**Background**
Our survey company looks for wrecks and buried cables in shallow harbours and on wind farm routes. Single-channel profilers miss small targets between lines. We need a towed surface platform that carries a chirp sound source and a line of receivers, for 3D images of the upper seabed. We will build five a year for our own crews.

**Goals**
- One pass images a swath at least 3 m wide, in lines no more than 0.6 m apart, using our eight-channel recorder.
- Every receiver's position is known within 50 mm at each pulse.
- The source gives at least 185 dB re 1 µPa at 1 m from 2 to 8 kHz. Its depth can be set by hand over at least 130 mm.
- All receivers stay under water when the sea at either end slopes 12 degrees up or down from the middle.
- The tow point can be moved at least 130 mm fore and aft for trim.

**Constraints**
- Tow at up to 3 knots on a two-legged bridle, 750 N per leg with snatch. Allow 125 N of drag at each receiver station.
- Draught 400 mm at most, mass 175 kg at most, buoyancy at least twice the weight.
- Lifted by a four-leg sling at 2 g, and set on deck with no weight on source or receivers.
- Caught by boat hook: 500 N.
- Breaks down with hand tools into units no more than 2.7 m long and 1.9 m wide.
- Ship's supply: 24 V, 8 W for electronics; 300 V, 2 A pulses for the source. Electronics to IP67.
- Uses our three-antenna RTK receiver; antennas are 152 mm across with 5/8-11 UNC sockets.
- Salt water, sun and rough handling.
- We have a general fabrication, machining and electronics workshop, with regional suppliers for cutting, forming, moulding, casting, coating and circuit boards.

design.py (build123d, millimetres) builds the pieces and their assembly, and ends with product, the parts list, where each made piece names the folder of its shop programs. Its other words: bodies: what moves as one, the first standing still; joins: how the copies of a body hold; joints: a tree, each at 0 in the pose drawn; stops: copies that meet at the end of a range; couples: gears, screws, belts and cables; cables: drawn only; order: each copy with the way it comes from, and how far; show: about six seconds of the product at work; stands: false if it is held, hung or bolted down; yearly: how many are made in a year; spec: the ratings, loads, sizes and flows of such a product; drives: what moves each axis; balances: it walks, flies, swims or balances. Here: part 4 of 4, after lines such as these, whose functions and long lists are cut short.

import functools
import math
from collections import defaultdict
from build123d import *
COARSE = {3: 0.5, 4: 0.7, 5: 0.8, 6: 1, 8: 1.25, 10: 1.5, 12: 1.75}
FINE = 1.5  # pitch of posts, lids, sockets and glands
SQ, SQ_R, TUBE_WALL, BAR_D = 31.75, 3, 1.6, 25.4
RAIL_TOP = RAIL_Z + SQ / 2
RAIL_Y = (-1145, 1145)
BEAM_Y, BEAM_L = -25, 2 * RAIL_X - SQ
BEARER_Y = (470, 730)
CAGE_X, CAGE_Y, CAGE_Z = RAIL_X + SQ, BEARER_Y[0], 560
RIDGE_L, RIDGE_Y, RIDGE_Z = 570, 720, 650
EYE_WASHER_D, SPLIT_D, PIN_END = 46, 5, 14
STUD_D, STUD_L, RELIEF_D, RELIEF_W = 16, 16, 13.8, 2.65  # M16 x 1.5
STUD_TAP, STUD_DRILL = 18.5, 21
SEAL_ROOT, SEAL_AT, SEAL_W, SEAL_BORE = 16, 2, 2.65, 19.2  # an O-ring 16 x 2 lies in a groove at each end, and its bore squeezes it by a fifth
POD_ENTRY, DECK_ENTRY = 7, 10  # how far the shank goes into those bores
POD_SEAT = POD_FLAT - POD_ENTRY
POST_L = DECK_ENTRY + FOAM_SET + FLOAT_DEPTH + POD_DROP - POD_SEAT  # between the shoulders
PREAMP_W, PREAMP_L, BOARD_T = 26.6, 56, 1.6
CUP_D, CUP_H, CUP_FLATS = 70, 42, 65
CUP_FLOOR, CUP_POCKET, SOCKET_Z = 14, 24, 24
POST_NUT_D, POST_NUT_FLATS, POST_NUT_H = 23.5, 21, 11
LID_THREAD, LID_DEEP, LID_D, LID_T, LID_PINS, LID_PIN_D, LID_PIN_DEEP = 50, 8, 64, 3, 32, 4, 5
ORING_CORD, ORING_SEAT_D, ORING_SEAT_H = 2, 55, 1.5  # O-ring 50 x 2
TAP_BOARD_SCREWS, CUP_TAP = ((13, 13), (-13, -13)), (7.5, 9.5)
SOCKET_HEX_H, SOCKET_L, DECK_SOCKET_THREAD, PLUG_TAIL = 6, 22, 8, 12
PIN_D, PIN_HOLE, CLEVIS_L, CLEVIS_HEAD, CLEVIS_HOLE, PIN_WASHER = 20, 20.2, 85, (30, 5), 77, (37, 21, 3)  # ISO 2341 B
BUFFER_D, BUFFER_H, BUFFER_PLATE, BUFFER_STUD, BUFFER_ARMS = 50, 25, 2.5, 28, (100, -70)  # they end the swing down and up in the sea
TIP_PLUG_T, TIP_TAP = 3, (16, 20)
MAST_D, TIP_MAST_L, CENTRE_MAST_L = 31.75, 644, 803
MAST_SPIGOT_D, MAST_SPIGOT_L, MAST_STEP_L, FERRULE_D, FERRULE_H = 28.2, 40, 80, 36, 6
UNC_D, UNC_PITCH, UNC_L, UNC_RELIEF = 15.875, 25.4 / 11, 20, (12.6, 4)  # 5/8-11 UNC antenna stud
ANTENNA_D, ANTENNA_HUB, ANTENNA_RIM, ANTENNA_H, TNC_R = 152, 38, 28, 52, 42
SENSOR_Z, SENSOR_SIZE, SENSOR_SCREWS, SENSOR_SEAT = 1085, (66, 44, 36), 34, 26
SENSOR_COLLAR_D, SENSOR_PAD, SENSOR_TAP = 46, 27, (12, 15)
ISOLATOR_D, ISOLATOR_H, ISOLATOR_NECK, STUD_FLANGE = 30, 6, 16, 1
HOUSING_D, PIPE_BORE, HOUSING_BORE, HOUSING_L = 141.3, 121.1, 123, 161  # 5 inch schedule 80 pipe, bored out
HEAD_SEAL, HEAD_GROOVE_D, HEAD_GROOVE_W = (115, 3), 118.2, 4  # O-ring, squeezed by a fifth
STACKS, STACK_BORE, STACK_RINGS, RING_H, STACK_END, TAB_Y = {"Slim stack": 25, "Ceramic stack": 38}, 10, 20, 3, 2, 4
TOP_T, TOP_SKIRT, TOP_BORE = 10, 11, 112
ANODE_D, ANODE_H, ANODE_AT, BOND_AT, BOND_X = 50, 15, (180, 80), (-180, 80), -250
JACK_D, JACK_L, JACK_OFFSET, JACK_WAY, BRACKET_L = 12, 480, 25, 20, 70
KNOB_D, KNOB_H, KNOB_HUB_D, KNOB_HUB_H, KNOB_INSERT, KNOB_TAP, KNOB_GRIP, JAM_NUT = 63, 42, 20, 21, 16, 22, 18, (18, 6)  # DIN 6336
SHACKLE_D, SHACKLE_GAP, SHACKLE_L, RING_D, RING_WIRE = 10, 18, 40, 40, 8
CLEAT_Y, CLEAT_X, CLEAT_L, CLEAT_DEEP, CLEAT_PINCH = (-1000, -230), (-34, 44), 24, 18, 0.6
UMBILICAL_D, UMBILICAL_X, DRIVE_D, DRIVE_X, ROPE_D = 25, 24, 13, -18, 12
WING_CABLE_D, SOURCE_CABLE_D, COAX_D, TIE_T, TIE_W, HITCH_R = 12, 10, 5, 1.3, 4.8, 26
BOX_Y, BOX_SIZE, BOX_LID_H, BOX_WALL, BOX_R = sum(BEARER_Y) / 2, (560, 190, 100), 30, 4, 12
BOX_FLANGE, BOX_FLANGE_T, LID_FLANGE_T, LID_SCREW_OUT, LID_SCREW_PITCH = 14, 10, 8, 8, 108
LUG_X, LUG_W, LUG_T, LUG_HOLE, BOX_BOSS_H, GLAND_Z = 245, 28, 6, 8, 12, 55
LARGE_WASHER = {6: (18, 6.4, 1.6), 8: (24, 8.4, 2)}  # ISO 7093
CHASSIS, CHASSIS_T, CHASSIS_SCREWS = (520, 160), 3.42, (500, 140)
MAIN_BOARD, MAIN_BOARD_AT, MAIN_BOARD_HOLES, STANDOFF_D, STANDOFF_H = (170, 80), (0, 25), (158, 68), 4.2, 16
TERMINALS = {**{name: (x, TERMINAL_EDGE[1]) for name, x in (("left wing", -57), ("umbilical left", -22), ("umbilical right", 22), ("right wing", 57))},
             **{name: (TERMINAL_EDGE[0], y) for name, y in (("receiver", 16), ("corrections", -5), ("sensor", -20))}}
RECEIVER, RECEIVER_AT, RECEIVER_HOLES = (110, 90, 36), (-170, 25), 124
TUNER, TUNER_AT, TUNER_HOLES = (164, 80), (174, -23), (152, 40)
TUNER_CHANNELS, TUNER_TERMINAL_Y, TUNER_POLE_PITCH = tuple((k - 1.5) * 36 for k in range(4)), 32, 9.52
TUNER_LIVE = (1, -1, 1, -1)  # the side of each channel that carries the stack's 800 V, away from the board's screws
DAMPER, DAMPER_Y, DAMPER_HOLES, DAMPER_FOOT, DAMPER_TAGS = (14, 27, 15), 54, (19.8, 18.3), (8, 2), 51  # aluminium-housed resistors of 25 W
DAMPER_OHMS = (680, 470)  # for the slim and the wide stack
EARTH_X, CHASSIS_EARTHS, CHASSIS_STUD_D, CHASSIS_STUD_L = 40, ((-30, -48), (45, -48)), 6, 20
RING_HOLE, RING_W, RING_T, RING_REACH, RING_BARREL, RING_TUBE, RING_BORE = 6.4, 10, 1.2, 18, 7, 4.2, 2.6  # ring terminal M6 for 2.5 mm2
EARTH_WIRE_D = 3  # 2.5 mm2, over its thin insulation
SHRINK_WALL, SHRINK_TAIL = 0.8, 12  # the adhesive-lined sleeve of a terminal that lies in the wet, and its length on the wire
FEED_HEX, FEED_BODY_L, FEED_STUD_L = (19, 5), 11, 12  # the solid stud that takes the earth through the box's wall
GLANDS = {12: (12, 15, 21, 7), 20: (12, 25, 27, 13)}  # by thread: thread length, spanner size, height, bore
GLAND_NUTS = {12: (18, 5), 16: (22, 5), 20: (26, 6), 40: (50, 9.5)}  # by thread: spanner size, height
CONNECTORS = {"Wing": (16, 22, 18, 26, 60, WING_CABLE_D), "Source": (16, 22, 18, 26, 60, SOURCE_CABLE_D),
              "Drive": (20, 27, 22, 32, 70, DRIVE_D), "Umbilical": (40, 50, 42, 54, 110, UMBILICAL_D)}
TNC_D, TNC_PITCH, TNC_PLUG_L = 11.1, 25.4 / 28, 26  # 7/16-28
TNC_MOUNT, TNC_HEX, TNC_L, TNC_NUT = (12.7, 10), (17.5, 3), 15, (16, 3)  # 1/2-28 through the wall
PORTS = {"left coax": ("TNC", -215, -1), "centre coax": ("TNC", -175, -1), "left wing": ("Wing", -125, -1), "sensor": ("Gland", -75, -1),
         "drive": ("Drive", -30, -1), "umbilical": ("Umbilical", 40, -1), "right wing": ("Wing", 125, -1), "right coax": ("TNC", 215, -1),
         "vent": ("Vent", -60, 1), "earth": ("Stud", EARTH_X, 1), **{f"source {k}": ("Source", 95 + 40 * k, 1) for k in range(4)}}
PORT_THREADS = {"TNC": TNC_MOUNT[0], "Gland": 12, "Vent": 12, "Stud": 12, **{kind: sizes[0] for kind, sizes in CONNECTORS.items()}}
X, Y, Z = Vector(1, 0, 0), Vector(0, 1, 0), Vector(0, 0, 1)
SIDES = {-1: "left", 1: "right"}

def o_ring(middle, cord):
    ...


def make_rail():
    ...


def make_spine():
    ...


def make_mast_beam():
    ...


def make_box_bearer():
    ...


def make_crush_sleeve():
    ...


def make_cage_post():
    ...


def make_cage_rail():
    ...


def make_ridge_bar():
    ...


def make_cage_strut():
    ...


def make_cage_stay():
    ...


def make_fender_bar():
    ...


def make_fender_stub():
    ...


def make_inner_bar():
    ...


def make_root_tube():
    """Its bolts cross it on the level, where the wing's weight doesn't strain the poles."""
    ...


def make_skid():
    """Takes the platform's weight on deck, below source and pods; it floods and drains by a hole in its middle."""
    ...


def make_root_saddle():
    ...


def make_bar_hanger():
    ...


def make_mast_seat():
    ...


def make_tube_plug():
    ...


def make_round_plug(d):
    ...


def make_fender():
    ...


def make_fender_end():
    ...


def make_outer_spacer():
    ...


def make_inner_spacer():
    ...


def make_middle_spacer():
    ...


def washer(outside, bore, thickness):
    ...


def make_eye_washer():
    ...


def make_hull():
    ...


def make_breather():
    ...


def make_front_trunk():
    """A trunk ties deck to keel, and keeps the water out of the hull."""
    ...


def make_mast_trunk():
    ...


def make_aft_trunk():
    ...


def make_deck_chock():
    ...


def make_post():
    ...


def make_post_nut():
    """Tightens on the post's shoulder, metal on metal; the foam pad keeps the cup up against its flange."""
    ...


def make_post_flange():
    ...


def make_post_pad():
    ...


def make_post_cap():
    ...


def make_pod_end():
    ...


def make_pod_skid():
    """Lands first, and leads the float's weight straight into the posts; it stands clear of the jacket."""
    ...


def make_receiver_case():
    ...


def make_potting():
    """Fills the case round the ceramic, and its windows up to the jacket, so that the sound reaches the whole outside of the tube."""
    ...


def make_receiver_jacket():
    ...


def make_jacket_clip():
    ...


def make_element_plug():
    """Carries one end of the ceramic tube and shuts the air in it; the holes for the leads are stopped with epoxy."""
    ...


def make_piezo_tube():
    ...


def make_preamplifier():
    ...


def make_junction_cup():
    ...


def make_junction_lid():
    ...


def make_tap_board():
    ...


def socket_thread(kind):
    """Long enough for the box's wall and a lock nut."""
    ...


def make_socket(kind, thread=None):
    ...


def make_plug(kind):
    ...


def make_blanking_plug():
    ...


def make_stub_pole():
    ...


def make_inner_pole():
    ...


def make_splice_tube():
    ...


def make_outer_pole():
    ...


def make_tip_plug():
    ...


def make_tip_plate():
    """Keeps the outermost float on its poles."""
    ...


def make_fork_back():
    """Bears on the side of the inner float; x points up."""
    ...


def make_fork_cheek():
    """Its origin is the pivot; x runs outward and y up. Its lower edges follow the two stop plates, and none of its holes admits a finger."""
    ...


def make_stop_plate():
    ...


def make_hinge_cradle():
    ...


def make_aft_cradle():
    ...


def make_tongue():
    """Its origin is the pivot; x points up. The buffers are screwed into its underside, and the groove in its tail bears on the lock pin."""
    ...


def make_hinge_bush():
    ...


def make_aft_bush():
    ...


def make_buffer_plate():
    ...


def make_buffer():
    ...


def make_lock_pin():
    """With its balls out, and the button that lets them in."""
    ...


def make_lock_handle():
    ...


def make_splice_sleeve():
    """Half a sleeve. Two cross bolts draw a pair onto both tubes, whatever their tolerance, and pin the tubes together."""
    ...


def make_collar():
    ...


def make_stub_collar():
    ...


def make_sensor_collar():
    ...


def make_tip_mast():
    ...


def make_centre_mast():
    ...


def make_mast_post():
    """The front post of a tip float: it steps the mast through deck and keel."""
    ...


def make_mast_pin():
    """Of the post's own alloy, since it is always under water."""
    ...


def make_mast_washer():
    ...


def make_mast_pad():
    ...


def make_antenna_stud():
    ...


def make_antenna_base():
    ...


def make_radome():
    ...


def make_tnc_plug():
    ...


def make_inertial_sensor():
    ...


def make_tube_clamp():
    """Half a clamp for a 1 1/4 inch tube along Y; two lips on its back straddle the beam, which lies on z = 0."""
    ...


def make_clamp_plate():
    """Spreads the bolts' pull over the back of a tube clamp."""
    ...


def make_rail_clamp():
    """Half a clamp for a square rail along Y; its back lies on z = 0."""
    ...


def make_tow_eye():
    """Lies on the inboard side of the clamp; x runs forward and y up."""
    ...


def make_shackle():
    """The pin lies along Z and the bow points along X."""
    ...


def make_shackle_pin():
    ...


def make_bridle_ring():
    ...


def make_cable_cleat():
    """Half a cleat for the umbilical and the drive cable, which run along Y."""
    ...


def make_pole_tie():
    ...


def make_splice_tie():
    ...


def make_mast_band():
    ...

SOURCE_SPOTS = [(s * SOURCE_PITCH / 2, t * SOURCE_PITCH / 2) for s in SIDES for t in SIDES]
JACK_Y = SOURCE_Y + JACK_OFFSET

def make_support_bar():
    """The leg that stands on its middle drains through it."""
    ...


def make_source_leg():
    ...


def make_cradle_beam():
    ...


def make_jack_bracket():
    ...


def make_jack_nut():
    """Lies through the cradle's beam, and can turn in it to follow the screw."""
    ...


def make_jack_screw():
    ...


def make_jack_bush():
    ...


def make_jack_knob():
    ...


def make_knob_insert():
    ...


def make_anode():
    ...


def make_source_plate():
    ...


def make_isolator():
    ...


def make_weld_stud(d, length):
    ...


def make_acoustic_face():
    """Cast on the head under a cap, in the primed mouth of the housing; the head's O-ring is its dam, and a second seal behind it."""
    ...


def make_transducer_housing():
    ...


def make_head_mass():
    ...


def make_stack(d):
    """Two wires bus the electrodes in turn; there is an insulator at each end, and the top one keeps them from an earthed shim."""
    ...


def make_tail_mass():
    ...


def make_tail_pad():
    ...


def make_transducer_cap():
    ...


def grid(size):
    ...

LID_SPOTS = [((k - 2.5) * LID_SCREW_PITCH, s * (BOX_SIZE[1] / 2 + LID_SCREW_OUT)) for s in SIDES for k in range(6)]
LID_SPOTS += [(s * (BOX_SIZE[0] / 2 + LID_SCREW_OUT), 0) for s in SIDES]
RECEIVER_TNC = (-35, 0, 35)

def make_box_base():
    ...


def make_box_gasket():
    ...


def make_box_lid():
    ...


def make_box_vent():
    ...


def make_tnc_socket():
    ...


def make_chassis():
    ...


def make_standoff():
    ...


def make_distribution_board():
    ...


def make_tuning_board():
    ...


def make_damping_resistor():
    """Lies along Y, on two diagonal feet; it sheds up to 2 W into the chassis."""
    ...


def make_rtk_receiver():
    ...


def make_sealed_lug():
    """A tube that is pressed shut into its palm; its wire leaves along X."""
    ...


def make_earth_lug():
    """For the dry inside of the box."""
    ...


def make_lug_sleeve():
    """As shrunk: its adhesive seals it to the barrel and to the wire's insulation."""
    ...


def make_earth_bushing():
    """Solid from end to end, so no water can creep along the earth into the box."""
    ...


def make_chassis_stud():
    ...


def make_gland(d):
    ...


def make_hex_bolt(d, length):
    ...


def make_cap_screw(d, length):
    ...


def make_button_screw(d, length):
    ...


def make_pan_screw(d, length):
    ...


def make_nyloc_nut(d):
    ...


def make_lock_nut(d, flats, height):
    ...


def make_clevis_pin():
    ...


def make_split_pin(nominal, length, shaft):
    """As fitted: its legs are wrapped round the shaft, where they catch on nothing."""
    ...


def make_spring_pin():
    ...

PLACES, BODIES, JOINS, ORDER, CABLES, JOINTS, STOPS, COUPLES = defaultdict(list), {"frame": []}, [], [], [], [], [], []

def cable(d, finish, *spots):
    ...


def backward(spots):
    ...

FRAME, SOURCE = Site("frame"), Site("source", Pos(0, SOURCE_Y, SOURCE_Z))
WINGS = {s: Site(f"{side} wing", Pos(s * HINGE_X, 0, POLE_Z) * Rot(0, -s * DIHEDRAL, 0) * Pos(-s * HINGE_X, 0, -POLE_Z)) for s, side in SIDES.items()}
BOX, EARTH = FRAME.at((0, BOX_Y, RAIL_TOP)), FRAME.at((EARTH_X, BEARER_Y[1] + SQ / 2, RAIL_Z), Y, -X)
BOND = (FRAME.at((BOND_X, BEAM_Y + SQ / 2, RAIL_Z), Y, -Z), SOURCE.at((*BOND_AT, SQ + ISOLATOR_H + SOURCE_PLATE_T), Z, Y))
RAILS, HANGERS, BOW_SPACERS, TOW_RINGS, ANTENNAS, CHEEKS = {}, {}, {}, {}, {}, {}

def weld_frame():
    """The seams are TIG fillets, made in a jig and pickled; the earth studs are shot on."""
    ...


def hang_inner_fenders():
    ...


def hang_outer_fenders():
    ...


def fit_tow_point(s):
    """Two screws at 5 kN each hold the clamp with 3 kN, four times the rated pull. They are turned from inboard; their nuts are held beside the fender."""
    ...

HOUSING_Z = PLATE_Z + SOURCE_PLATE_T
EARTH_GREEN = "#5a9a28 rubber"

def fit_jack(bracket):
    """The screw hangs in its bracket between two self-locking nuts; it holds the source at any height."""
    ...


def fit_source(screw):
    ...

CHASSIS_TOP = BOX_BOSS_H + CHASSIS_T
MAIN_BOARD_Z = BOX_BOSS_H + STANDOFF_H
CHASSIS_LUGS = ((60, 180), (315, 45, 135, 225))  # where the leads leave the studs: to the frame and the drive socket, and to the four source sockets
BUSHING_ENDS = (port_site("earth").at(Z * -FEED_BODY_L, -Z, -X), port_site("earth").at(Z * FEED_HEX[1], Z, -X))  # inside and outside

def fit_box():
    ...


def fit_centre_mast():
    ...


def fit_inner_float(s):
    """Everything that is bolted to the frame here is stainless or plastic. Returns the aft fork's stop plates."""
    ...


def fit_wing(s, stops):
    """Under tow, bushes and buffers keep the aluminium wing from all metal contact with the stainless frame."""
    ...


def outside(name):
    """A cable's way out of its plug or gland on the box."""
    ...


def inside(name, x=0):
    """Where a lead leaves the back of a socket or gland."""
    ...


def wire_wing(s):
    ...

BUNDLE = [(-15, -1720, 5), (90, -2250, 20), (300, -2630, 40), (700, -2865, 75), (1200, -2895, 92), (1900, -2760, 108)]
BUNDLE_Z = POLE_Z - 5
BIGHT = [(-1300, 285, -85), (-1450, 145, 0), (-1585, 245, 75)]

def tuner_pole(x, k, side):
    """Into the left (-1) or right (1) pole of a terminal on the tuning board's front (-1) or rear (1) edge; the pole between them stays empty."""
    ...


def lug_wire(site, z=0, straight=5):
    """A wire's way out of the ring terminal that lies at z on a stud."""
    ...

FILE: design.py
def wire_centre():
    f, cleat_z = FRAME, RAIL_TOP + CLEAT_DEEP
    for y in CLEAT_Y:
        ORDER.extend([f.put(f.add("Cable cleat", (0, y, RAIL_TOP)), Z), f.put(f.add("Cable cleat", (0, y, cleat_z + CLEAT_DEEP), -Z), Z),
                      f.put(f.add("Large washer M6", (0, y, cleat_z + CLEAT_DEEP)), Z),
                      f.put(f.add("Cleat bolt", (0, y, cleat_z + CLEAT_DEEP + LARGE_WASHER[6][2])), Z, 80), f.put(f.add("Nut M6", (0, y, RAIL_TOP - SQ), -Z), -Z, 14)])
    stations = [f.at((x, y, BUNDLE_Z), (math.sin(math.radians(a)), -math.cos(math.radians(a)), 0), (math.cos(math.radians(a)), math.sin(math.radians(a)), 0))
                for x, y, a in BUNDLE]
    for site in stations:  # lashings round the bundle
        turns = [(math.cos(a), math.sin(a), 3 * a - 19) for a in (k * math.pi / 2 for k in range(9))]
        cable(8, "black rubber", *[site.spot((30 * c, 18 * s, z), (-30 * s, 18 * c, 3)) for c, s, z in turns])
    for name, d, finish, x, pass_x, lie in (("umbilical", UMBILICAL_D, "yellow rubber", UMBILICAL_X, 42, 0),
                                            ("drive", DRIVE_D, "black rubber", DRIVE_X, -36, -(UMBILICAL_D + DRIVE_D) / 2)):
        bight = [f.spot((lie, y, z), (-Y).rotate(Axis.X, -climb)) for y, z, climb in BIGHT]
        cable(d, finish, *outside(name), f.spot((pass_x, JACK_Y, cleat_z), -Y), f.spot((pass_x, BEAM_Y, cleat_z), -Y), *[f.spot((x, y, cleat_z), -Y) for y in CLEAT_Y[::-1]],
              f.spot((x, RAIL_Y[0], cleat_z), -Y), *bight, *[site.spot(X * lie, Z) for site in stations])
    rope_x = (UMBILICAL_D + ROPE_D) / 2
    for s, ring in TOW_RINGS.items():
        start = ring.spot(Y * -(RING_D + 1.5 * RING_WIRE), (-s * 0.3, -1, 0))
        run = [site.spot(X * rope_x, Z) for site in stations] if s > 0 else [stations[0].spot((-8, 18, -25), Z)]
        cable(ROPE_D, "#e8603a rubber", start, f.spot((s * 165, -1350, BUNDLE_Z + 25), (-s * 0.5, -1, -0.15)), *run)

    (frame_lug, drive_lug), source_lugs = ([BOX.at((x, y, CHASSIS_TOP + k * RING_T), Z, X.rotate(Axis.Z, turn)) for k, turn in enumerate(turns)]
                                           for (x, y), turns in zip(CHASSIS_EARTHS, CHASSIS_LUGS))
    for k, (x, y) in enumerate(SOURCE_SPOTS):
        name, over = f"source {k}", (0, 12, 232, 244)[k]  # where it crosses the cage's front rail
        top, rear, port_x = HOUSING_Z + HOUSING_L + TOP_T, BOX_SIZE[1] / 2, PORTS[name][1]
        cable(SOURCE_CABLE_D, "#e8603a rubber", *outside(name), BOX.spot((port_x, rear + 125, 130), Z), BOX.spot((port_x - 10, rear, 205), -Y),
              f.spot((over, CAGE_Y, CAGE_Z + SQ / 2 + SOURCE_CABLE_D), -Y), f.spot((1.3 * x + (k % 2) * 12, 190, 480), (0, -1, -0.4)),
              SOURCE.spot((x, y, top + 170 - y / 2), (0, -0.3, -1)), SOURCE.spot((x, y, top + GLANDS[20][2] + 4), -Z), SOURCE.spot((x, y, top - 6), -Z))
        cable(2.5, "red rubber", inside(name, 2.6), tuner_pole(TUNER_CHANNELS[k], TUNER_LIVE[k], 1))
        lug, lane = source_lugs[k], MAIN_BOARD[0] / 2 - 4 * k  # the earth cores run forward side by side, over the distribution board's edge
        cable(EARTH_WIRE_D, EARTH_GREEN, inside(name, -2.6), BOX.spot((port_x - 8, 55 - 4 * k, 76 + 4 * k), (-1, -0.5, 0.3)), BOX.spot((lane, 10, 82), -Y),
              lug.spot((RING_REACH + 12, 0, 30), -Z), *backward(lug_wire(lug, straight=2)))
        resistor, tag = BOX.at((TUNER_AT[0] + TUNER_CHANNELS[k], DAMPER_Y, CHASSIS_TOP + DAMPER[2] / 2)), DAMPER_TAGS / 2 - 1  # in the return; soldered and sleeved
        cable(2.5, "black rubber", inside(name), resistor.spot((0, tag - 12, 20), -Z), resistor.spot((0, tag, 1), (0, 0.5, -1)))
        cable(2.5, "black rubber", resistor.spot(Y * -tag, -Y), tuner_pole(TUNER_CHANNELS[k], -TUNER_LIVE[k], 1))
    cable(EARTH_WIRE_D, EARTH_GREEN, *lug_wire(BOND[0], STUD_FLANGE, SHRINK_TAIL), f.spot((BOND_X + 10, 70, 280), (0, 1, -1)), f.spot((BOND_X + 30, 170, 150), -Z),
          *backward(lug_wire(BOND[1], STUD_FLANGE, SHRINK_TAIL)))
    cable(EARTH_WIRE_D, EARTH_GREEN, *lug_wire(BUSHING_ENDS[1], 0, SHRINK_TAIL), f.spot((EARTH_X - 65, BEARER_Y[1] + 12, RAIL_TOP + 25), (0, 0.6, -1)),
          *backward(lug_wire(EARTH, STUD_FLANGE, SHRINK_TAIL)))

    cable(COAX_D, "black rubber", *ANTENNAS[0], f.spot((-13, BEAM_Y + 20, 790), (-0.1, 0, -1)), f.spot((-24, BEAM_Y + 12, 620), (-0.2, 0, -1)),
          f.spot((-68, 30, 505), (-0.2, 1, -1)), f.spot((-72, 160, 455), (-0.2, 1, 0)), *backward(outside("centre coax")))
    sensor = Vector(SENSOR_PAD + SENSOR_SIZE[2] / 2, BEAM_Y, SENSOR_Z - SENSOR_SIZE[1] / 2)
    cable(COAX_D, "black rubber", f.spot(sensor + Z * 8, -Z), f.spot(sensor - Z * 10, -Z), f.spot((22, BEAM_Y + 18, 950), -Z),
          f.spot((6, BEAM_Y + 26, 785), (-0.1, 0, -1)), f.spot((-16, BEAM_Y + 22, 620), (-0.2, 0, -1)), f.spot((-62, 30, 505), (-0.2, 1, -1)),
          f.spot((-62, 160, 455), Y), *backward(outside("sensor")))
    loop = [(-80, RIDGE_Y, 825), (-5, RIDGE_Y, 970), (25, RIDGE_Y, 825)]
    hitches = [[f.spot((x - s * 2.5 * (4 - k), RIDGE_Y + HITCH_R * u, RIDGE_Z + HITCH_R * v), (0, -v, u)) for k, (u, v) in enumerate(((0, 1), (-1, 0), (0, -1), (1, 0)))]
               for s, x in zip(SIDES, (-65, 40))]
    cable(8, "white rubber", *hitches[0], *[f.spot(point, way) for point, way in zip(loop, (Z, X, -Z))], *backward(hitches[1]))  # a loop for the boat hook

    # Inside the box
    def inward(name, d, finish, *spots):
        cable(d, finish, inside(name), *[BOX.spot(*spot) for spot in spots])

    def terminal(name, way):
        x, y = TERMINALS[name]
        return Vector(MAIN_BOARD_AT[0] + x, MAIN_BOARD_AT[1] + y, MAIN_BOARD_Z + BOARD_T + 3) - way * 2, way

    for port, name in (("left wing",) * 2, ("umbilical", "umbilical left"), ("umbilical", "umbilical right"), ("right wing",) * 2):
        inward(port, 6, "grey rubber", terminal(name, Y))
    inward("umbilical", 3, "grey rubber", ((0, -35, 65), -X), ((-108, -5, 50), Y), terminal("corrections", X))
    inward("sensor", 3, "grey rubber", ((-102, -15, 35), Y), terminal("sensor", X))
    for x, pole, finish in ((-2.6, -1, "red rubber"), (0, 1, "black rubber")):
        cable(2.5, finish, inside("drive", x), BOX.spot((0, -55 - x, 72), X), BOX.spot((120, -76 - x, 40), X), tuner_pole(0, pole, -1))
    cable(EARTH_WIRE_D, EARTH_GREEN, *lug_wire(drive_lug, straight=2), BOX.spot((-62, -52, 38), Z), *backward([inside("drive", 2.6)]))
    cable(EARTH_WIRE_D, EARTH_GREEN, *lug_wire(frame_lug, straight=2), BOX.spot((-12, -24, 40), Z), BOX.spot((-8, 25, 66), Y), *backward(lug_wire(BUSHING_ENDS[0])))
    jacks = [((RECEIVER_AT[0] + x, RECEIVER_AT[1] - RECEIVER[1] / 2 - 10, CHASSIS_TOP + RECEIVER[2] / 2), Y) for x in RECEIVER_TNC]
    inward("left coax", COAX_D, "black rubber", jacks[0])
    inward("centre coax", COAX_D, "black rubber", jacks[1])
    inward("right coax", COAX_D, "black rubber", ((180, -60, 86), -X), ((-95, -60, 86), -X), jacks[2])
    cable(4, "grey rubber", BOX.spot((RECEIVER_AT[0] + RECEIVER[0] / 2 + 4, RECEIVER_AT[1] + 30, CHASSIS_TOP + RECEIVER[2] / 2 + 5), X),
          BOX.spot(*terminal("receiver", X)))


JACK_BRACKET = weld_frame()
hang_inner_fenders()
TRIM_ENDS = {s: fit_tow_point(s) for s in SIDES}
fit_source(fit_jack(JACK_BRACKET))
fit_box()
hang_outer_fenders()
fit_centre_mast()
for side in SIDES:
    STOPS.extend({"joint": joint, "at": at, "between": [half, stop]} for (joint, at, half), stop in zip(TRIM_ENDS[side], (HANGERS[side][0], BOW_SPACERS[side])))
    fit_wing(side, fit_inner_float(side))
for side in SIDES:
    wire_wing(side)
wire_centre()


def copies(piece, shape):
    return [place * shape for place in PLACES[piece]]


if __name__ == "__main__":
    assembly = Compound(children=[
        *copies("Mast beam", make_mast_beam()),  # Mast beam
        *copies("Mast seat", make_mast_seat()),  # Mast seat
        *copies("Spine", make_spine()),  # Spine
        *copies("Box bearer", make_box_bearer()),  # Box bearer
        *copies("Rail", make_rail()),  # Rail
        *copies("Fender bar", make_fender_bar()),  # Fender bar
        *copies("Root tube", make_root_tube()),  # Root tube
        *copies("Cage rail", make_cage_rail()),  # Cage rail
        *copies("Ridge bar", make_ridge_bar()),  # Ridge bar
        *copies("Crush sleeve", make_crush_sleeve()),  # Crush sleeve
        *copies("Root saddle", make_root_saddle()),  # Root saddle
        *copies("Skid", make_skid()),  # Skid
        *copies("Jack bracket", make_jack_bracket()),  # Jack bracket
        *copies("Bar hanger", make_bar_hanger()),  # Bar hanger
        *copies("Fender stub", make_fender_stub()),  # Fender stub
        *copies("Cage post", make_cage_post()),  # Cage post
        *copies("Cage strut", make_cage_strut()),  # Cage strut
        *copies("Cage stay", make_cage_stay()),  # Cage stay
        *copies("Tube plug", make_tube_plug()),  # Tube plug
        *copies("Bar plug", make_round_plug(BAR_D)),  # Bar plug
        *copies("Fender", make_fender()),  # Fender
        *copies("Fender end", make_fender_end()),  # Fender end
        *copies("Inner spacer", make_inner_spacer()),  # Inner spacer
        *copies("Middle spacer", make_middle_spacer()),  # Middle spacer
        *copies("Inner bar", make_inner_bar()),  # Inner bar
        *copies("Bar split pin", make_split_pin(SPLIT_D, 40, BAR_D)),  # Bar split pin
        *copies("Rail clamp", make_rail_clamp()),  # Rail clamp
        *copies("Tow eye", make_tow_eye()),  # Tow eye
        *copies("Tow clamp screw", make_cap_screw(6, 55)),  # Tow clamp screw
        *copies("Nut M6", make_nyloc_nut(6)),  # Nut M6
        *copies("Shackle", make_shackle()),  # Shackle
        *copies("Shackle pin", make_shackle_pin()),  # Shackle pin
        *copies("Bridle ring", make_bridle_ring()),  # Bridle ring
        *copies("Source plate", make_source_plate()),  # Source plate
        *copies("Acoustic face", make_acoustic_face()),  # Acoustic face
        *copies("Head mass", make_head_mass()),  # Head mass
        *copies("Head O-ring", o_ring((HEAD_GROOVE_D + HOUSING_BORE) / 2, HEAD_SEAL[1])),  # Head O-ring
        *copies("Ceramic stack", make_stack(STACKS["Ceramic stack"])),  # Ceramic stack
        *copies("Slim stack", make_stack(STACKS["Slim stack"])),  # Slim stack
        *copies("Tail mass", make_tail_mass()),  # Tail mass
        *copies("Stress bolt", make_cap_screw(8, 120)),  # Stress bolt
        *copies("Tail pad", make_tail_pad()),  # Tail pad
        *copies("Transducer housing", make_transducer_housing()),  # Transducer housing
        *copies("Transducer cap", make_transducer_cap()),  # Transducer cap
        *copies("Gland M20", make_gland(20)),  # Gland M20
        *copies("Face screw", make_button_screw(4, 16)),  # Face screw
        *copies("Support bar", make_support_bar()),  # Support bar
        *copies("Source leg", make_source_leg()),  # Source leg
        *copies("Cradle beam", make_cradle_beam()),  # Cradle beam
        *copies("Jack nut", make_jack_nut()),  # Jack nut
        *copies("Jack screw", make_jack_screw()),  # Jack screw
        *copies("Jack bush", make_jack_bush()),  # Jack bush
        *copies("Nut M12", make_nyloc_nut(JACK_D)),  # Nut M12
        *copies("Jam nut", make_lock_nut(JACK_D, *JAM_NUT)),  # Jam nut
        *copies("Jack knob", make_jack_knob()),  # Jack knob
        *copies("Knob insert", make_knob_insert()),  # Knob insert
        *copies("Anode", make_anode()),  # Anode
        *copies("Source stud", make_weld_stud(8, 30)),  # Source stud
        *copies("Isolator", make_isolator()),  # Isolator
        *copies("Isolator washer", washer(*LARGE_WASHER[8])),  # Isolator washer
        *copies("Nut M8", make_nyloc_nut(8)),  # Nut M8
        *copies("Tube clamp", make_tube_clamp()),  # Tube clamp
        *copies("Clamp plate", make_clamp_plate()),  # Clamp plate
        *copies("Leg clamp bolt", make_hex_bolt(6, 90)),  # Leg clamp bolt
        *copies("Spring pin", make_spring_pin()),  # Spring pin
        *copies("Leg plug", make_round_plug(MAST_D)),  # Leg plug
        *copies("Chassis", make_chassis()),  # Chassis
        *copies("Standoff", make_standoff()),  # Standoff
        *copies("Distribution board", make_distribution_board()),  # Distribution board
        *copies("Pan screw M3", make_pan_screw(3, 6)),  # Pan screw M3
        *copies("RTK receiver", make_rtk_receiver()),  # RTK receiver
        *copies("Tuning board", make_tuning_board()),  # Tuning board
        *copies("Resistor 680", make_damping_resistor()),  # Resistor 680
        *copies("Resistor 470", make_damping_resistor()),  # Resistor 470
        *copies("Box base", make_box_base()),  # Box base
        *copies("Chassis screw", make_pan_screw(4, 10)),  # Chassis screw
        *copies("Chassis stud", make_chassis_stud()),  # Chassis stud
        *copies("Earth lug", make_earth_lug()),  # Earth lug
        *copies("Sealed lug", make_sealed_lug()),  # Sealed lug
        *copies("Lug sleeve", make_lug_sleeve()),  # Lug sleeve
        *copies("Earth bushing", make_earth_bushing()),  # Earth bushing
        *copies("Earth stud", make_weld_stud(6, 12)),  # Earth stud
        *copies("Gland M12", make_gland(12)),  # Gland M12
        *copies("Box vent", make_box_vent()),  # Box vent
        *copies("TNC socket", make_tnc_socket()),  # TNC socket
        *copies("TNC nut", make_lock_nut(TNC_MOUNT[0], *TNC_NUT)),  # TNC nut
        *copies("Wing socket", make_socket("Wing")),  # Wing socket
        *copies("Source socket", make_socket("Source")),  # Source socket
        *copies("Drive socket", make_socket("Drive")),  # Drive socket
        *copies("Umbilical socket", make_socket("Umbilical")),  # Umbilical socket
        *copies("Source plug", make_plug("Source")),  # Source plug
        *copies("Drive plug", make_plug("Drive")),  # Drive plug
        *copies("Umbilical plug", make_plug("Umbilical")),  # Umbilical plug
        *copies("Gland nut M12", make_lock_nut(12, *GLAND_NUTS[12])),  # Gland nut M12
        *copies("Gland nut M16", make_lock_nut(16, *GLAND_NUTS[16])),  # Gland nut M16
        *copies("Gland nut M20", make_lock_nut(20, *GLAND_NUTS[20])),  # Gland nut M20
        *copies("Gland nut M40", make_lock_nut(40, *GLAND_NUTS[40])),  # Gland nut M40
        *copies("Box gasket", make_box_gasket()),  # Box gasket
        *copies("Box lid", make_box_lid()),  # Box lid
        *copies("Lid screw", make_cap_screw(4, 16)),  # Lid screw
        *copies("Box bolt", make_hex_bolt(6, 50)),  # Box bolt
        *copies("Large washer M6", washer(*LARGE_WASHER[6])),  # Large washer M6
        *copies("Outer spacer", make_outer_spacer()),  # Outer spacer
        *copies("Eye washer", make_eye_washer()),  # Eye washer
        *copies("Sensor collar", make_sensor_collar()),  # Sensor collar
        *copies("Centre mast", make_centre_mast()),  # Centre mast
        *copies("Mast bolt", make_hex_bolt(6, 40)),  # Mast bolt
        *copies("Antenna stud", make_antenna_stud()),  # Antenna stud
        *copies("Mast band", make_mast_band()),  # Mast band
        *copies("Antenna base", make_antenna_base()),  # Antenna base
        *copies("Radome", make_radome()),  # Radome
        *copies("TNC plug", make_tnc_plug()),  # TNC plug
        *copies("Clamp screw", make_cap_screw(6, 20)),  # Clamp screw
        *copies("Inertial sensor", make_inertial_sensor()),  # Inertial sensor
        *copies("Sensor screw", make_cap_screw(4, 35)),  # Sensor screw
        *copies("Hull", make_hull()),  # Hull
        *copies("Breather", make_breather()),  # Breather
        *copies("Front trunk", make_front_trunk()),  # Front trunk
        *copies("Mast trunk", make_mast_trunk()),  # Mast trunk
        *copies("Aft trunk", make_aft_trunk()),  # Aft trunk
        *copies("Deck chock", make_deck_chock()),  # Deck chock
        *copies("Post pad", make_post_pad()),  # Post pad
        *copies("Post seal", o_ring((SEAL_ROOT + SEAL_BORE) / 2, ORING_CORD)),  # Post seal
        *copies("Junction cup", make_junction_cup()),  # Junction cup
        *copies("Tap board", make_tap_board()),  # Tap board
        *copies("Tap board screw", make_pan_screw(3, 8)),  # Tap board screw
        *copies("Element plug", make_element_plug()),  # Element plug
        *copies("Piezo tube", make_piezo_tube()),  # Piezo tube
        *copies("Receiver case", make_receiver_case()),  # Receiver case
        *copies("Potting", make_potting()),  # Potting
        *copies("Receiver jacket", make_receiver_jacket()),  # Receiver jacket
        *copies("Jacket clip", make_jacket_clip()),  # Jacket clip
        *copies("Preamplifier", make_preamplifier()),  # Preamplifier
        *copies("Pod end", make_pod_end()),  # Pod end
        *copies("Pod skid", make_pod_skid()),  # Pod skid
        *copies("Skid screw", make_cap_screw(5, 20)),  # Skid screw
        *copies("Post", make_post()),  # Post
        *copies("Post flange", make_post_flange()),  # Post flange
        *copies("Post nut", make_post_nut()),  # Post nut
        *copies("Deck socket", make_socket("Wing", DECK_SOCKET_THREAD)),  # Deck socket
        *copies("Cable plug", make_plug("Wing")),  # Cable plug
        *copies("Junction lid", make_junction_lid()),  # Junction lid
        *copies("Lid O-ring", o_ring(LID_THREAD + ORING_CORD, ORING_CORD)),  # Lid O-ring
        *copies("Post cap", make_post_cap()),  # Post cap
        *copies("Stub pole", make_stub_pole()),  # Stub pole
        *copies("Fork back", make_fork_back()),  # Fork back
        *copies("Fork cheek", make_fork_cheek()),  # Fork cheek
        *copies("Stop plate", make_stop_plate()),  # Stop plate
        *copies("Hinge cradle", make_hinge_cradle()),  # Hinge cradle
        *copies("Aft cradle", make_aft_cradle()),  # Aft cradle
        *copies("Stub collar", make_stub_collar()),  # Stub collar
        *copies("Root bolt", make_hex_bolt(8, 65)),  # Root bolt
        *copies("Blanking plug", make_blanking_plug()),  # Blanking plug
        *copies("Inner pole", make_inner_pole()),  # Inner pole
        *copies("Tongue", make_tongue()),  # Tongue
        *copies("Splice tube", make_splice_tube()),  # Splice tube
        *copies("Hinge bush", make_hinge_bush()),  # Hinge bush
        *copies("Aft bush", make_aft_bush()),  # Aft bush
        *copies("Collar", make_collar()),  # Collar
        *copies("Buffer plate", make_buffer_plate()),  # Buffer plate
        *copies("Buffer", make_buffer()),  # Buffer
        *copies("Outer pole", make_outer_pole()),  # Outer pole
        *copies("Tip plug", make_tip_plug()),  # Tip plug
        *copies("Splice sleeve", make_splice_sleeve()),  # Splice sleeve
        *copies("Splice bolt", make_cap_screw(6, 65)),  # Splice bolt
        *copies("Lock pin", make_lock_pin()),  # Lock pin
        *copies("Lock handle", make_lock_handle()),  # Lock handle
        *copies("Clevis pin", make_clevis_pin()),  # Clevis pin
        *copies("Pin washer", washer(*PIN_WASHER)),  # Pin washer
        *copies("Hinge split pin", make_split_pin(SPLIT_D, 36, PIN_D)),  # Hinge split pin
        *copies("Tip plate", make_tip_plate()),  # Tip plate
        *copies("Tip bolt", make_hex_bolt(8, 16)),  # Tip bolt
        *copies("Mast post", make_mast_post()),  # Mast post
        *copies("Mast pin", make_mast_pin()),  # Mast pin
        *copies("Mast washer", make_mast_washer()),  # Mast washer
        *copies("Mast pad", make_mast_pad()),  # Mast pad
        *copies("Tip mast", make_tip_mast()),  # Tip mast
        *copies("Pole tie", make_pole_tie()),  # Pole tie
        *copies("Splice tie", make_splice_tie()),  # Splice tie
        *copies("Cable cleat", make_cable_cleat()),  # Cable cleat
        *copies("Cleat bolt", make_hex_bolt(6, 80)),  # Cleat bolt
    ])


def thread(male, d, pitch, start, end):
    return {"male": male, "d": d, "pitch": pitch, "from": list(start), "to": list(end)}


def made(name, material, finish, *threads):
    return {name: {"folder": name.lower().replace(" ", "_"), "material": material, "finish": finish, **({"threads": list(threads)} if threads else {})}}


def bought(name, sold_as, material, finish, grams, *threads, **more):
    return {name: {"bought": sold_as, "material": material, "finish": finish, "grams": grams, **more, **({"threads": list(threads)} if threads else {})}}


def socket(name, kind, grams, length=None):
    d, _, nose = CONNECTORS[kind][:3]
    length = length or socket_thread(kind)
    return bought(name, f"wet-mate bulkhead socket with leads, M{d} x {FINE}, thread {length:g} long, {CONTACTS[kind]}", "brass", "black rubber", grams,
                  thread(True, d, FINE, (0, 0, 0), Z * -length), thread(True, nose, FINE, Z * SOCKET_HEX_H, Z * SOCKET_L))


def plug(name, kind, grams, finish="black plastic"):
    return bought(name, f"wet-mate cable plug with locking sleeve, {CONTACTS[kind]}", ACETAL, finish, grams,
                  thread(False, CONNECTORS[kind][2], FINE, Z * (SOCKET_HEX_H + 1), Z * SOCKET_L))


def standard(name, size):
    return {name: {"bought": size, "material": A4, "finish": BRIGHT}}


A4, ALLOY, SHEET_ALLOY, ACETAL = "stainless steel 316", "aluminium 6061-T6", "aluminium 5052-H32", "acetal (POM)"
BRONZE, LAMINATE = "phosphor bronze", "phenolic laminate"
BRIGHT, BLACK, MAST_GREY, PVC_GREY = "stainless steel", "#17171a anodised", "#45464c anodised", "#55595e plastic"
FENDER, ANTENNA = "inflatable fender 240 x 650 with 26 mm eyes and valve", "marine multi-band GNSS antenna, 5 V 50 mA, TNC, 5/8-11 UNC, IP67"
ENCLOSURE = "flanged polycarbonate enclosure 560 x 190 x 130, gasket in a groove, 14 lid screws in brass inserts, IP67, drilled for sockets"
SHACKLE, KNOB = "D-shackle 10 mm, A4, 1000 kg", "star knob 63, M12 threaded bush, DIN 6336"
BUFFER = "stop buffer 50 x 25, polyether polyurethane 90 Shore A, 9 kN, on an A4 plate with one M10 x 28 stud"
LOCK = "ball lock pin 10 x 70, T handle, hardened stainless 17-4PH, 100 kN double shear"
SEALED_LUG = "sealed ring terminal 2.5 mm2, M6, closed tinned barrel with adhesive-lined heat-shrink sleeve"
CONTACTS = {"Wing": "10 contacts, keyed, 300 V 5 A", "Source": "3 contacts, keyed, earth first, 1000 V 5 A",
            "Drive": "3 contacts, keyed, earth first, 600 V 10 A", "Umbilical": "26 contacts, keyed, 300 V 5 A"}
LOWER_STUD = thread(True, STUD_D, FINE, Z * -RELIEF_W, Z * -STUD_L)
# Threads without a nylon-insert nut are set with threadlocker, those in PVC with sealant; stainless meets aluminium through barrier paste.
PIECES = {}

for entry in [
    *[made(name, A4, BRIGHT) for name in (
        "Rail", "Spine", "Mast beam", "Box bearer", "Cage post", "Cage rail", "Ridge bar", "Cage strut", "Cage stay", "Fender bar", "Fender stub",
        "Inner bar", "Root tube", "Crush sleeve", "Root saddle", "Bar hanger", "Eye washer", "Post flange", "Tow eye",
        "Mast seat", "Clamp plate", "Support bar", "Source leg", "Source plate", "Skid", "Cradle beam", "Jack bracket")],
    *[made(name, A4, "#17171a paint") for name in ("Stub pole", "Fork back", "Fork cheek", "Stop plate", "Hinge cradle", "Aft cradle")],
    *[made(name, LAMINATE, "#3a3028 plastic") for name in ("Hinge bush", "Aft bush")],
    *[made(name, "PVC", "light grey plastic") for name in ("Outer spacer", "Inner spacer", "Middle spacer")],
    *[made(name, "HDPE", "#ffbe1e plastic") for name in ("Hull", "Front trunk", "Mast trunk", "Aft trunk", "Deck chock")],
    made("Post", A4, BRIGHT, LOWER_STUD, thread(True, STUD_D, FINE, Z * (POST_L + RELIEF_W), Z * (POST_L + STUD_L))),
    made("Mast post", ALLOY, BLACK, LOWER_STUD),
    made("Mast pin", ALLOY, BLACK),
    *[made(name, "foam", "black rubber") for name in ("Post pad", "Mast pad")],  # closed-cell EPDM
    made("Post cap", BRONZE, "bronze", thread(False, STUD_D, FINE, Z * DECK_ENTRY, Z * (DECK_ENTRY + STUD_TAP))),
    made("Post nut", BRONZE, "bronze", thread(False, STUD_D, FINE, (0, 0, 0), Z * POST_NUT_H)),
    made("Pod end", "PVC", PVC_GREY, thread(False, STUD_D, FINE, Y * POD_SEAT, Y * (POD_SEAT - STUD_TAP))),
    made("Receiver case", "PVC", PVC_GREY),
    made("Element plug", "PVC", PVC_GREY),
    made("Receiver jacket", "rubber CR", "black rubber"),
    *[made(name, "FR4", "green") for name in ("Preamplifier", "Tap board", "Distribution board", "Tuning board")],
    made("Junction cup", "PVC", PVC_GREY, thread(False, LID_THREAD, FINE, Z * (CUP_H - ORING_SEAT_H), Z * (CUP_H - LID_DEEP - 1)),
         *[thread(False, STUD_D, FINE, (s * CUP_FLATS / 2, 0, SOCKET_Z), (s * LID_THREAD / 2, 0, SOCKET_Z)) for s in SIDES],
         *[thread(False, 3, COARSE[3], (x, y, CUP_FLOOR), (x, y, CUP_FLOOR - CUP_TAP[0])) for x, y in TAP_BOARD_SCREWS]),
    made("Junction lid", "PVC", PVC_GREY, thread(True, LID_THREAD, FINE, Z * -RELIEF_W, Z * -LID_DEEP)),
    *[made(name, ALLOY, BLACK) for name in ("Inner pole", "Outer pole", "Tongue", "Splice sleeve", "Collar", "Sensor collar", "Rail clamp")],
    made("Tip plug", ALLOY, BLACK, thread(False, 8, COARSE[8], Z * TIP_PLUG_T, Z * (TIP_PLUG_T - TIP_TAP[0]))),
    made("Tip plate", SHEET_ALLOY, BLACK),
    made("Splice tube", ALLOY, "aluminium"),
    *[made(name, ALLOY, MAST_GREY) for name in ("Tip mast", "Centre mast")],
    made("Antenna stud", ALLOY, BLACK, thread(True, UNC_D, UNC_PITCH, Z * (FERRULE_H + UNC_RELIEF[1]), Z * (FERRULE_H + UNC_L))),
    *[made(name, ACETAL, "black plastic") for name in ("Tube clamp", "Cable cleat", "Mast washer", "Stub collar", "Pod skid", "Jack nut")],
    bought("Acoustic face", "acoustic polyurethane casting resin, matched to sea water", "polyurethane rubber", "black rubber", 128),
    bought("Potting", "acoustic polyurethane potting resin, matched to sea water", "polyurethane rubber", "black rubber", 17),
    made("Transducer housing", "PVC", PVC_GREY),
    made("Transducer cap", "PVC", PVC_GREY),
    made("Head mass", ALLOY, "aluminium"),
    made("Tail mass", "steel C45", "zinc steel"),
    made("Tail pad", "cork", "cork"),
    made("Chassis", SHEET_ALLOY, "aluminium"),
    bought("Fender", FENDER, "PVC", "#fbfaf6 plastic", 1700),
    bought("Fender end", FENDER, "PVC", "#0b0e1c plastic", 250),
    bought("Bar plug", "ribbed plug for round tube 25.4 x 1.6", "TPE", "black plastic", 3),
    bought("Leg plug", "ribbed plug for round tube 31.75 x 1.6", "TPE", "black plastic", 4),
    bought("Tube plug", "ribbed plug for square tube 31.75 x 1.6", "HDPE", "light grey plastic", 5),
    bought("Piezo tube", "piezoceramic hydrophone tube PZT-5A 18 x 14 x 40, silvered, with leads", "ceramic", "silver", 31),
    *[bought(name, f"piezoceramic ring stack PZT-4, {STACK_RINGS} rings {STACKS[name]} x {STACK_BORE} x {RING_H}, electrodes bussed, ends and bore insulated, "
             "earth tab, 1200 V", "ceramic", "#c9b98f plastic", grams) for name, grams in (("Slim stack", 200), ("Ceramic stack", 500))],
    socket("Deck socket", "Wing", 35, DECK_SOCKET_THREAD),
    *[socket(f"{kind} socket", kind, grams) for kind, grams in zip(CONNECTORS, (40, 40, 65, 260))],
    plug("Cable plug", "Wing", 30, "#7d2a22 plastic"),
    *[plug(f"{kind} plug", kind, grams) for kind, grams in (("Source", 30), ("Drive", 55), ("Umbilical", 220))],
    bought("TNC socket", "TNC bulkhead socket with lead, 50 ohm, IP67", "brass", "nickel", 20,
           thread(True, TNC_D, TNC_PITCH, Z * TNC_HEX[1], Z * TNC_L), thread(True, TNC_MOUNT[0], TNC_PITCH, (0, 0, 0), Z * -TNC_MOUNT[1])),
    bought("TNC nut", "panel nut 1/2-28 UNEF", "brass", "nickel", 2, thread(False, TNC_MOUNT[0], TNC_PITCH, (0, 0, 0), Z * TNC_NUT[1])),
    bought("Box vent", "screw-in vent plug M12 x 1.5 with breather membrane and seal, IP68", "PA6", "black plastic", 3,
           thread(True, PORT_THREADS["Vent"], FINE, (0, 0, 0), Z * (1 - GLANDS[12][0]))),
    bought("Blanking plug", "blanking plug M16 x 1.5 with seal, IP68", "PA6", "black plastic", 3, thread(True, STUD_D, FINE, (0, 0, 0), Z * -8)),
    {name: {"bought": f"ORING {bore}x{cord}", "material": "rubber EPDM", "finish": "black rubber"}
     for name, bore, cord in (("Lid O-ring", LID_THREAD, ORING_CORD), ("Post seal", SEAL_ROOT, ORING_CORD), ("Head O-ring", *HEAD_SEAL))},
    bought("Breather", "spin-weld vent plug 12 with breather membrane, polyethylene, IP68", "HDPE", "#ffbe1e plastic", 2),
    bought("Jacket clip", "stepless ear clip, 7 wide, closing to 37, A4", A4, BRIGHT, 5),
    bought("Jack bush", "flanged plain bush 12 x 14 x 9, flange 20, plastic", "filled pa6 with solid lubricant", "dark grey plastic", 0.8),
    bought("Jack knob", KNOB, "pa6, glass-filled", "black plastic", 64.5),
    bought("Knob insert", KNOB, A4, BRIGHT, 15.1, thread(False, JACK_D, COARSE[JACK_D], (0, 0, 0), Z * KNOB_TAP)),
    bought("Anode", "zinc disc anode 50 x 15, for an M8 stud", "zinc", "zinc", 195),
    bought("Buffer plate", BUFFER, A4, BRIGHT, 55, thread(True, 10, COARSE[10], (0, 0, 0), Z * -BUFFER_STUD)),
    bought("Buffer", BUFFER, "polyurethane rubber", "black rubber", 50),
    bought("Lock pin", LOCK, "stainless steel 17-4PH", BRIGHT, 57),
    bought("Lock handle", LOCK, "PA6", "black plastic", 8.5),
    bought("Clevis pin", "clevis pin ISO2341 B 20 x 85, 5 mm cross hole, A4", A4, BRIGHT, 235),
    bought("Hinge split pin", "opened split pin ISO1234 5 x 36, in 20 mm pin, A4", A4, BRIGHT, 6, set=True),
    bought("Bar split pin", "opened split pin ISO1234 5 x 40, in 25.4 mm bar, A4", A4, BRIGHT, 6.7, set=True),
    bought("Spring pin", "slotted spring pin 3/16 x 1 3/4 inch, stainless", A4, BRIGHT, 4),
    bought("Antenna base", ANTENNA, "aluminium", "#24262e paint", 300, thread(False, UNC_D, UNC_PITCH, (0, 0, 0), Z * (UNC_L + 4)),
           thread(True, TNC_D, TNC_PITCH, (TNC_R, 0, 2), (TNC_R, 0, 12))),
    bought("Radome", ANTENNA, "ASA", "white plastic", 150),
    bought("TNC plug", "TNC crimp plug, 50 ohm, IP67", "brass", "black rubber", 12, thread(False, TNC_D, TNC_PITCH, Z * -9, (0, 0, 0))),
    bought("Inertial sensor", "inertial roll and pitch sensor, 24 V 1 W, RS-422, IP68", "aluminium", "#1c2028 paint", 180),
    bought("Shackle", SHACKLE, A4, BRIGHT, 90, thread(False, SHACKLE_D, COARSE[10], Z * (-SHACKLE_GAP / 2), Z * (-SHACKLE_GAP / 2 - SHACKLE_D))),
    bought("Shackle pin", SHACKLE, A4, BRIGHT, 35, thread(True, SHACKLE_D, COARSE[10], Z * (-SHACKLE_GAP / 2), Z * (-SHACKLE_GAP / 2 - SHACKLE_D))),
    bought("Bridle ring", "welded round ring 8 x 40, A4", A4, BRIGHT, 60),
    *[bought(name, "cable tie, 4.8 wide, weatherproof nylon, 220 N", "PA6", "black plastic", 2) for name in ("Pole tie", "Splice tie")],
    bought("Mast band", "band of self-amalgamating tape, 30 wide, to tie cables", "rubber EPDM", "black rubber", 5),
    bought("Isolator", "stepped rubber isolator 30 x 16 x 9", "rubber CR", "black rubber", 5),
    bought("Isolator washer", "large or penny washer ISO7093 M8, 24 x 2, A4", A4, BRIGHT, 6),
    bought("Large washer M6", "large or penny washer ISO7093 M6, 18 x 1.6, A4", A4, BRIGHT, 3),
    bought("Earth stud", "weld stud M6 x 12, ISO 13918 PT, A4", A4, BRIGHT, 3, thread(True, 6, COARSE[6], Z * 2, Z * 12)),
    bought("Earth lug", "bare ring terminal 2.5 mm2, M6", "copper, tinned", "tin", 1.4),
    bought("Sealed lug", SEALED_LUG, "copper, tinned", "tin", 1.4),
    bought("Lug sleeve", SEALED_LUG, "LDPE", "black plastic", 0.2),
    bought("Earth bushing", "earthing feed-through stud M6, solid body M12 x 1.5 with seal, A4, IP68", A4, BRIGHT, 27,
           thread(True, PORT_THREADS["Stud"], FINE, (0, 0, 0), Z * -FEED_BODY_L),
           *[thread(True, CHASSIS_STUD_D, COARSE[6], Z * (s * z), Z * (s * (z + FEED_STUD_L))) for s, z in zip(SIDES, (FEED_BODY_L, FEED_HEX[1]))]),
    bought("Source stud", "weld stud M8 x 30, ISO 13918 PT, A4", A4, BRIGHT, 10, thread(True, 8, COARSE[8], Z * 2, Z * 30)),
    bought("Box base", ENCLOSURE, "PC", "#7d7052 plastic", 1450,
           *[thread(False, 4, COARSE[4], (x, y, BOX_SIZE[2]), (x, y, BOX_SIZE[2] - BOX_FLANGE_T)) for x, y in LID_SPOTS],
           *[thread(False, 4, COARSE[4], (x, y, BOX_BOSS_H), (x, y, BOX_BOSS_H - 8)) for x, y in grid(CHASSIS_SCREWS)]),
    bought("Box gasket", ENCLOSURE, "rubber EPDM", "black rubber", 15),
    bought("Box lid", ENCLOSURE, "PC", "#4a4638 plastic", 880),
    *[bought(f"Resistor {ohms}", f"aluminium-housed wirewound resistor {ohms} ohm 25 W, 550 V", "aluminium", "gold", 14) for ohms in DAMPER_OHMS],
    bought("RTK receiver", "three-antenna RTK GNSS receiver, enclosed, 24 V 5 W, RS-422 and PPS", "aluminium", "#2c4a73 paint", 450),
    *[bought(f"Gland M{d}", f"long-thread cable gland M{d} x 1.5, cable to {size[3]} mm, nylon, IP68", "PA6", "black plastic", round(d ** 2.5 / 130),
             thread(True, d, FINE, (0, 0, 0), Z * (1 - size[0]))) for d, size in GLANDS.items()],
    *[bought(f"Gland nut M{d}", f"gland lock nut M{d} x 1.5, nylon", "PA6", "black plastic", round(d * d / 160),
             thread(False, d, FINE, (0, 0, 0), Z * size[1])) for d, size in GLAND_NUTS.items()],
    {"Stress bolt": {"bought": "ISO4762 M8x120 12.9", "material": "alloy steel 42CrMo4", "finish": "blackened steel"}},  # oiled, in a dry housing
    *[standard(name, size) for name, size in {
        "Nut M6": "ISO7040 M6", "Nut M8": "ISO7040 M8", "Clamp screw": "ISO4762 M6x20", "Tow clamp screw": "ISO4762 M6x55",
        "Splice bolt": "ISO4762 M6x65", "Lid screw": "ISO4762 M4x16", "Face screw": "ISO7380 M4x16", "Leg clamp bolt": "ISO4017 M6x90",
        "Cleat bolt": "ISO4017 M6x80", "Sensor screw": "ISO4762 M4x35", "Box bolt": "ISO4017 M6x50", "Root bolt": "ISO4017 M8x65",
        "Tip bolt": "ISO4017 M8x16", "Pin washer": "ISO7089 M20", "Mast bolt": "ISO4017 M6x40", "Tap board screw": "ISO7045 M3x8",
        "Chassis screw": "ISO7045 M4x10", "Pan screw M3": "ISO7045 M3x6", "Skid screw": "ISO4762 M5x20", "Standoff": "STANDOFF M3x16",
        "Chassis stud": "STUD M6x20", "Jack screw": "ROD M12x480", "Nut M12": "ISO7040 M12", "Jam nut": "ISO4035 M12"}.items()],
]:
    PIECES.update(entry)


def swell(left, right, pitch, yaw):
    return {"left wing flap": left, "right wing flap": right,
            **{f"{side} tow {axis}": v for side in SIDES.values() for axis, v in (("pitch", pitch), ("yaw", yaw))}}


product = {
    "name": "Towed 3D chirp sub-bottom survey platform",
    "yearly": 5,
    "pieces": PIECES,
    "bodies": BODIES,
    "joins": JOINS,
    "joints": JOINTS,
    "stops": STOPS,
    "couples": COUPLES,
    "cables": CABLES,
    "order": ORDER,
    "drives": [],  # it is towed: the swell and the bridle move its hinges, and a hand sets its slides and its jack
    "balances": True,
    "stands": False,  # the water carries it; it is lifted by the four eyes of its saddles, wings on their lock pins, and lands on its skids
    "show": [
        {"move": {"source jack": 360 * 80 / COARSE[JACK_D], "left tow trim": 120, "right tow trim": 120}, "seconds": 1.2},
        {"move": {"source jack": 0, "left tow trim": 0, "right tow trim": 0}, "seconds": 1.2},
        {"move": swell(13, -6, 30, 20), "seconds": 1.2},
        {"move": swell(-6, 13, 5, -20), "seconds": 1.4},
        {"move": swell(8, 8, 35, 0), "seconds": 1},
        {"move": swell(0, 0, 0, 0), "seconds": 1}],
    "spec": {"grams": 135000, "volts": 24, "watts": 8, "ip": 67,  # the mass is an estimate; volts and watts leave out the 300 V drive
             "loads": [*[{"on": f"Bridle ring-{k}", "newtons": 750, "way": [0, -1, 0]} for k in (1, 2)],  # the tow at 3 knots, with snatch
                       *[{"on": f"Hull-{k}", "newtons": 125, "way": [0, 1, 0]} for k in (2, 3, 4)],  # a wing's drag, with its poles awash
                       *[{"joint": f"{side} wing flap", "newton_metres": 450} for side in SIDES.values()]]},  # the wings' weight, out of the water
}
